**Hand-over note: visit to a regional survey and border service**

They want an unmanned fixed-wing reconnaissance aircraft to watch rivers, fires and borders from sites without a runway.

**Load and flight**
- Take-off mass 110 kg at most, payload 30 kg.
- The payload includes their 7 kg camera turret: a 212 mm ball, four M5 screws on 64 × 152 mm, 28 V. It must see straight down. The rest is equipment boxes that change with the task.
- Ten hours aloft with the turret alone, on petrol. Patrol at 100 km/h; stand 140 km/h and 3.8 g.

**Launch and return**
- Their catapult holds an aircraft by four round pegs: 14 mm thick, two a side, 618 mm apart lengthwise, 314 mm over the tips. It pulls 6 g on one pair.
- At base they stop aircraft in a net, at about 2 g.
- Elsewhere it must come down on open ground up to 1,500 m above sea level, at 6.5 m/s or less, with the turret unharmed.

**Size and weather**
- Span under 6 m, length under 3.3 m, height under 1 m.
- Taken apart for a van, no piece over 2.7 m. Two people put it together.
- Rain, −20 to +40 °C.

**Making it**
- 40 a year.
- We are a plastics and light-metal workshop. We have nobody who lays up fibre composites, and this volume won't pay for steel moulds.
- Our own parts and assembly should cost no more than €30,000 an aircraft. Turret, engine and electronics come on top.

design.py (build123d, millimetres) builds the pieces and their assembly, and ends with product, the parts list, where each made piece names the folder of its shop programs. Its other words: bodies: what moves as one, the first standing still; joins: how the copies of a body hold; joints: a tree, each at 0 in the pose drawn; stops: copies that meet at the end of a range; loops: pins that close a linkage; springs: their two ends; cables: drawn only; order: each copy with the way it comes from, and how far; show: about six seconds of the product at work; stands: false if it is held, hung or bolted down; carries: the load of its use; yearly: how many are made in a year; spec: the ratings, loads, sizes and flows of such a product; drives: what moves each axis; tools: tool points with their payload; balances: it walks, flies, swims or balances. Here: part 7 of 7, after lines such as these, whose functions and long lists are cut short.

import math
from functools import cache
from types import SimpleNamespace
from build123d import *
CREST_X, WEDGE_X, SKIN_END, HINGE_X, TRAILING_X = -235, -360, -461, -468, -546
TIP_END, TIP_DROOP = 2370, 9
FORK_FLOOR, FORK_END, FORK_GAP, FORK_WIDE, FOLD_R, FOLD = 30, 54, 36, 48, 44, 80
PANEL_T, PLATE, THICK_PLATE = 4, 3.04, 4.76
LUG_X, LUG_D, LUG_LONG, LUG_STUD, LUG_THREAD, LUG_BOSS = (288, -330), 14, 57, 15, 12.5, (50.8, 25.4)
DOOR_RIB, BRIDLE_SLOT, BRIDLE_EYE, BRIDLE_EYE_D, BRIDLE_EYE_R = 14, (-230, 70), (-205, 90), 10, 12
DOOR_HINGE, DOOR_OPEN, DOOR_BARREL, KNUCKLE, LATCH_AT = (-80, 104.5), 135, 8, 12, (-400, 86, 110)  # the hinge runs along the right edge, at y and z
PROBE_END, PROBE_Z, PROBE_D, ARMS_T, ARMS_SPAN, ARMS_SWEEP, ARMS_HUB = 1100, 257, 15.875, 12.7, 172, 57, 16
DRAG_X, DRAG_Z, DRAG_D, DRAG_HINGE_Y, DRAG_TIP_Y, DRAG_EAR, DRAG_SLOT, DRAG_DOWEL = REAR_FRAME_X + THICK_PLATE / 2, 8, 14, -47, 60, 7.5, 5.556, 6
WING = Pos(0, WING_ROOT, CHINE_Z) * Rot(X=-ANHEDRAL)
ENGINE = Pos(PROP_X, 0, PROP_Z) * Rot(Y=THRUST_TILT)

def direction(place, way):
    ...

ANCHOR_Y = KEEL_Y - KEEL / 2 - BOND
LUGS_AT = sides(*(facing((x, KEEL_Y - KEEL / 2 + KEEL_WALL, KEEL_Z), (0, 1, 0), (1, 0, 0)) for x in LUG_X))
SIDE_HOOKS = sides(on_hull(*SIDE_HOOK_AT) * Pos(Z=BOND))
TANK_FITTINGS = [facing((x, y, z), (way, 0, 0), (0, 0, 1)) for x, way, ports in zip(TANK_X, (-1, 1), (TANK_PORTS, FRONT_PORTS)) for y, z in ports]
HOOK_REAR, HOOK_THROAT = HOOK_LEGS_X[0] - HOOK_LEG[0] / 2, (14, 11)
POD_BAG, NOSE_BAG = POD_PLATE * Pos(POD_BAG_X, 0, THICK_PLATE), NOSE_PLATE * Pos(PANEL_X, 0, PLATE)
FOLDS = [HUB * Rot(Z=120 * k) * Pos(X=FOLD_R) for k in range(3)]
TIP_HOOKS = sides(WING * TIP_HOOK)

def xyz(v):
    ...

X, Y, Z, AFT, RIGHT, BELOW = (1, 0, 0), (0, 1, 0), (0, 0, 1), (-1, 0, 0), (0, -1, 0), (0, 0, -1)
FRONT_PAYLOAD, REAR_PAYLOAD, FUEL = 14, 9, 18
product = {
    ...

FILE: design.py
    "show": [{"move": {"propeller": 720, "throttle": 80, "left flap": -25, "right flap": -25, "left elevator": 22, "right elevator": 22, "tilt": -60}, "seconds": 1.5,
              "steady": True},
             {"move": {"propeller": 1440, "left flap": 0, "right flap": 0, "left elevator": 0, "right elevator": 0, "left aileron": 20, "right aileron": -20,
                       "left rudder": 22, "right rudder": -22, "pan": -110}, "seconds": 1.5, "steady": True},
             {"move": {"propeller": 2160, "left aileron": -20, "right aileron": 20, "left rudder": -22, "right rudder": 22, "left elevator": -20, "right elevator": -20,
                       "pan": 70, "tilt": -35}, "seconds": 1.5, "steady": True},
             {"move": {"propeller": 2520, "throttle": 0, "left aileron": 0, "right aileron": 0, "left rudder": 0, "right rudder": 0, "left elevator": 0,
                       "right elevator": 0, "pan": 0, "tilt": 0, "latch": 90}, "seconds": 1},
             {"move": {"door": DOOR_OPEN, **{f"fold {n}": FOLD - 2 for n in (1, 2, 3)}}, "seconds": 0.7}],
    "spec": {"grams": 1000 * (110 - FUEL - FRONT_PAYLOAD - REAR_PAYLOAD), "volts": 28, "size": [2950, 5300, None],
             "hot": {"Engine-1": 80, "Starter-generator-1": 90, "Left cylinder-1": 180, "Right cylinder-1": 180, "Silencer-1": 350, "Tail pipe-1": 350},
             "flows": [{"of": "petrol", "bar": 0.2, "in": xyz(TANK_FITTINGS[2] * Pos(Z=16)), "out": xyz(TANK_FITTINGS[0] * Pos(Z=16)), "bore": 3.5}],
             # Lift at 3.8 g less the wing's own weight, its twist at the drag pin and the pin's push when the net takes a wing tip, static thrust, a blade's pull at 6800 rpm,
             # a catapult start at 6 g on one pair of lugs, a bridle's leg when the canopy opens at 5 g, astern and then below, each airbag's share of a landing, and the
             # net: all of its pull on the probe, half on a side hook, a fifth on a wing tip
             "loads": [{"on": "Left spar-1", "newtons": 1730, "way": list(Z), "at": xyz(WING * Pos(CREST_X, 0.45 * TIP_END, 0))},
                       *({"on": "Drag pin-1", "newtons": newtons, "way": list(way), "at": xyz(WING * Pos(DRAG_X, 0, DRAG_Z))} for newtons, way in ((490, Z), (5050, RIGHT))),
                       {"on": "Blade-1", "newtons": 5400, "way": xyz(direction(FOLDS[0], X)), "at": xyz(FOLDS[0] * Pos(X=80))},
                       {"on": "Propeller hub-1", "newtons": 300, "way": xyz(direction(ENGINE, X)), "at": xyz(ENGINE)},
                       {"on": "Launch lug-1", "newtons": 3240, "way": list(X), "at": xyz(LUGS_AT[0] * Pos(Z=LUG_LONG - 10))},
                       *({"on": "Bridle anchor-1", "newtons": 2700, "way": list(way), "at": [BRIDLE_EYE[0], ANCHOR_Y - THICK_PLATE / 2, BRIDLE_EYE[1]]} for way in (AFT, BELOW)),
                       {"on": "Pod airbag-1", "newtons": 4200, "way": xyz(direction(ENGINE, BELOW)), "at": xyz(POD_BAG * Pos(Z=24))},
                       {"on": "Nose airbag-1", "newtons": 1400, "way": list(BELOW), "at": xyz(NOSE_BAG * Pos(Z=32))},
                       {"on": "Probe arms-1", "newtons": 2200, "way": list(AFT), "at": [PROBE_END + ARMS_HUB, 7, PROBE_Z]},
                       *({"on": f"Net hook-{n}", "newtons": newtons, "way": list(AFT), "at": xyz(place * Pos(HOOK_THROAT[0], 0, HOOK_THROAT[1]))}
                         for n, place, newtons in ((1, SIDE_HOOKS[0], 1100), (3, TIP_HOOKS[0], 440)))]}}
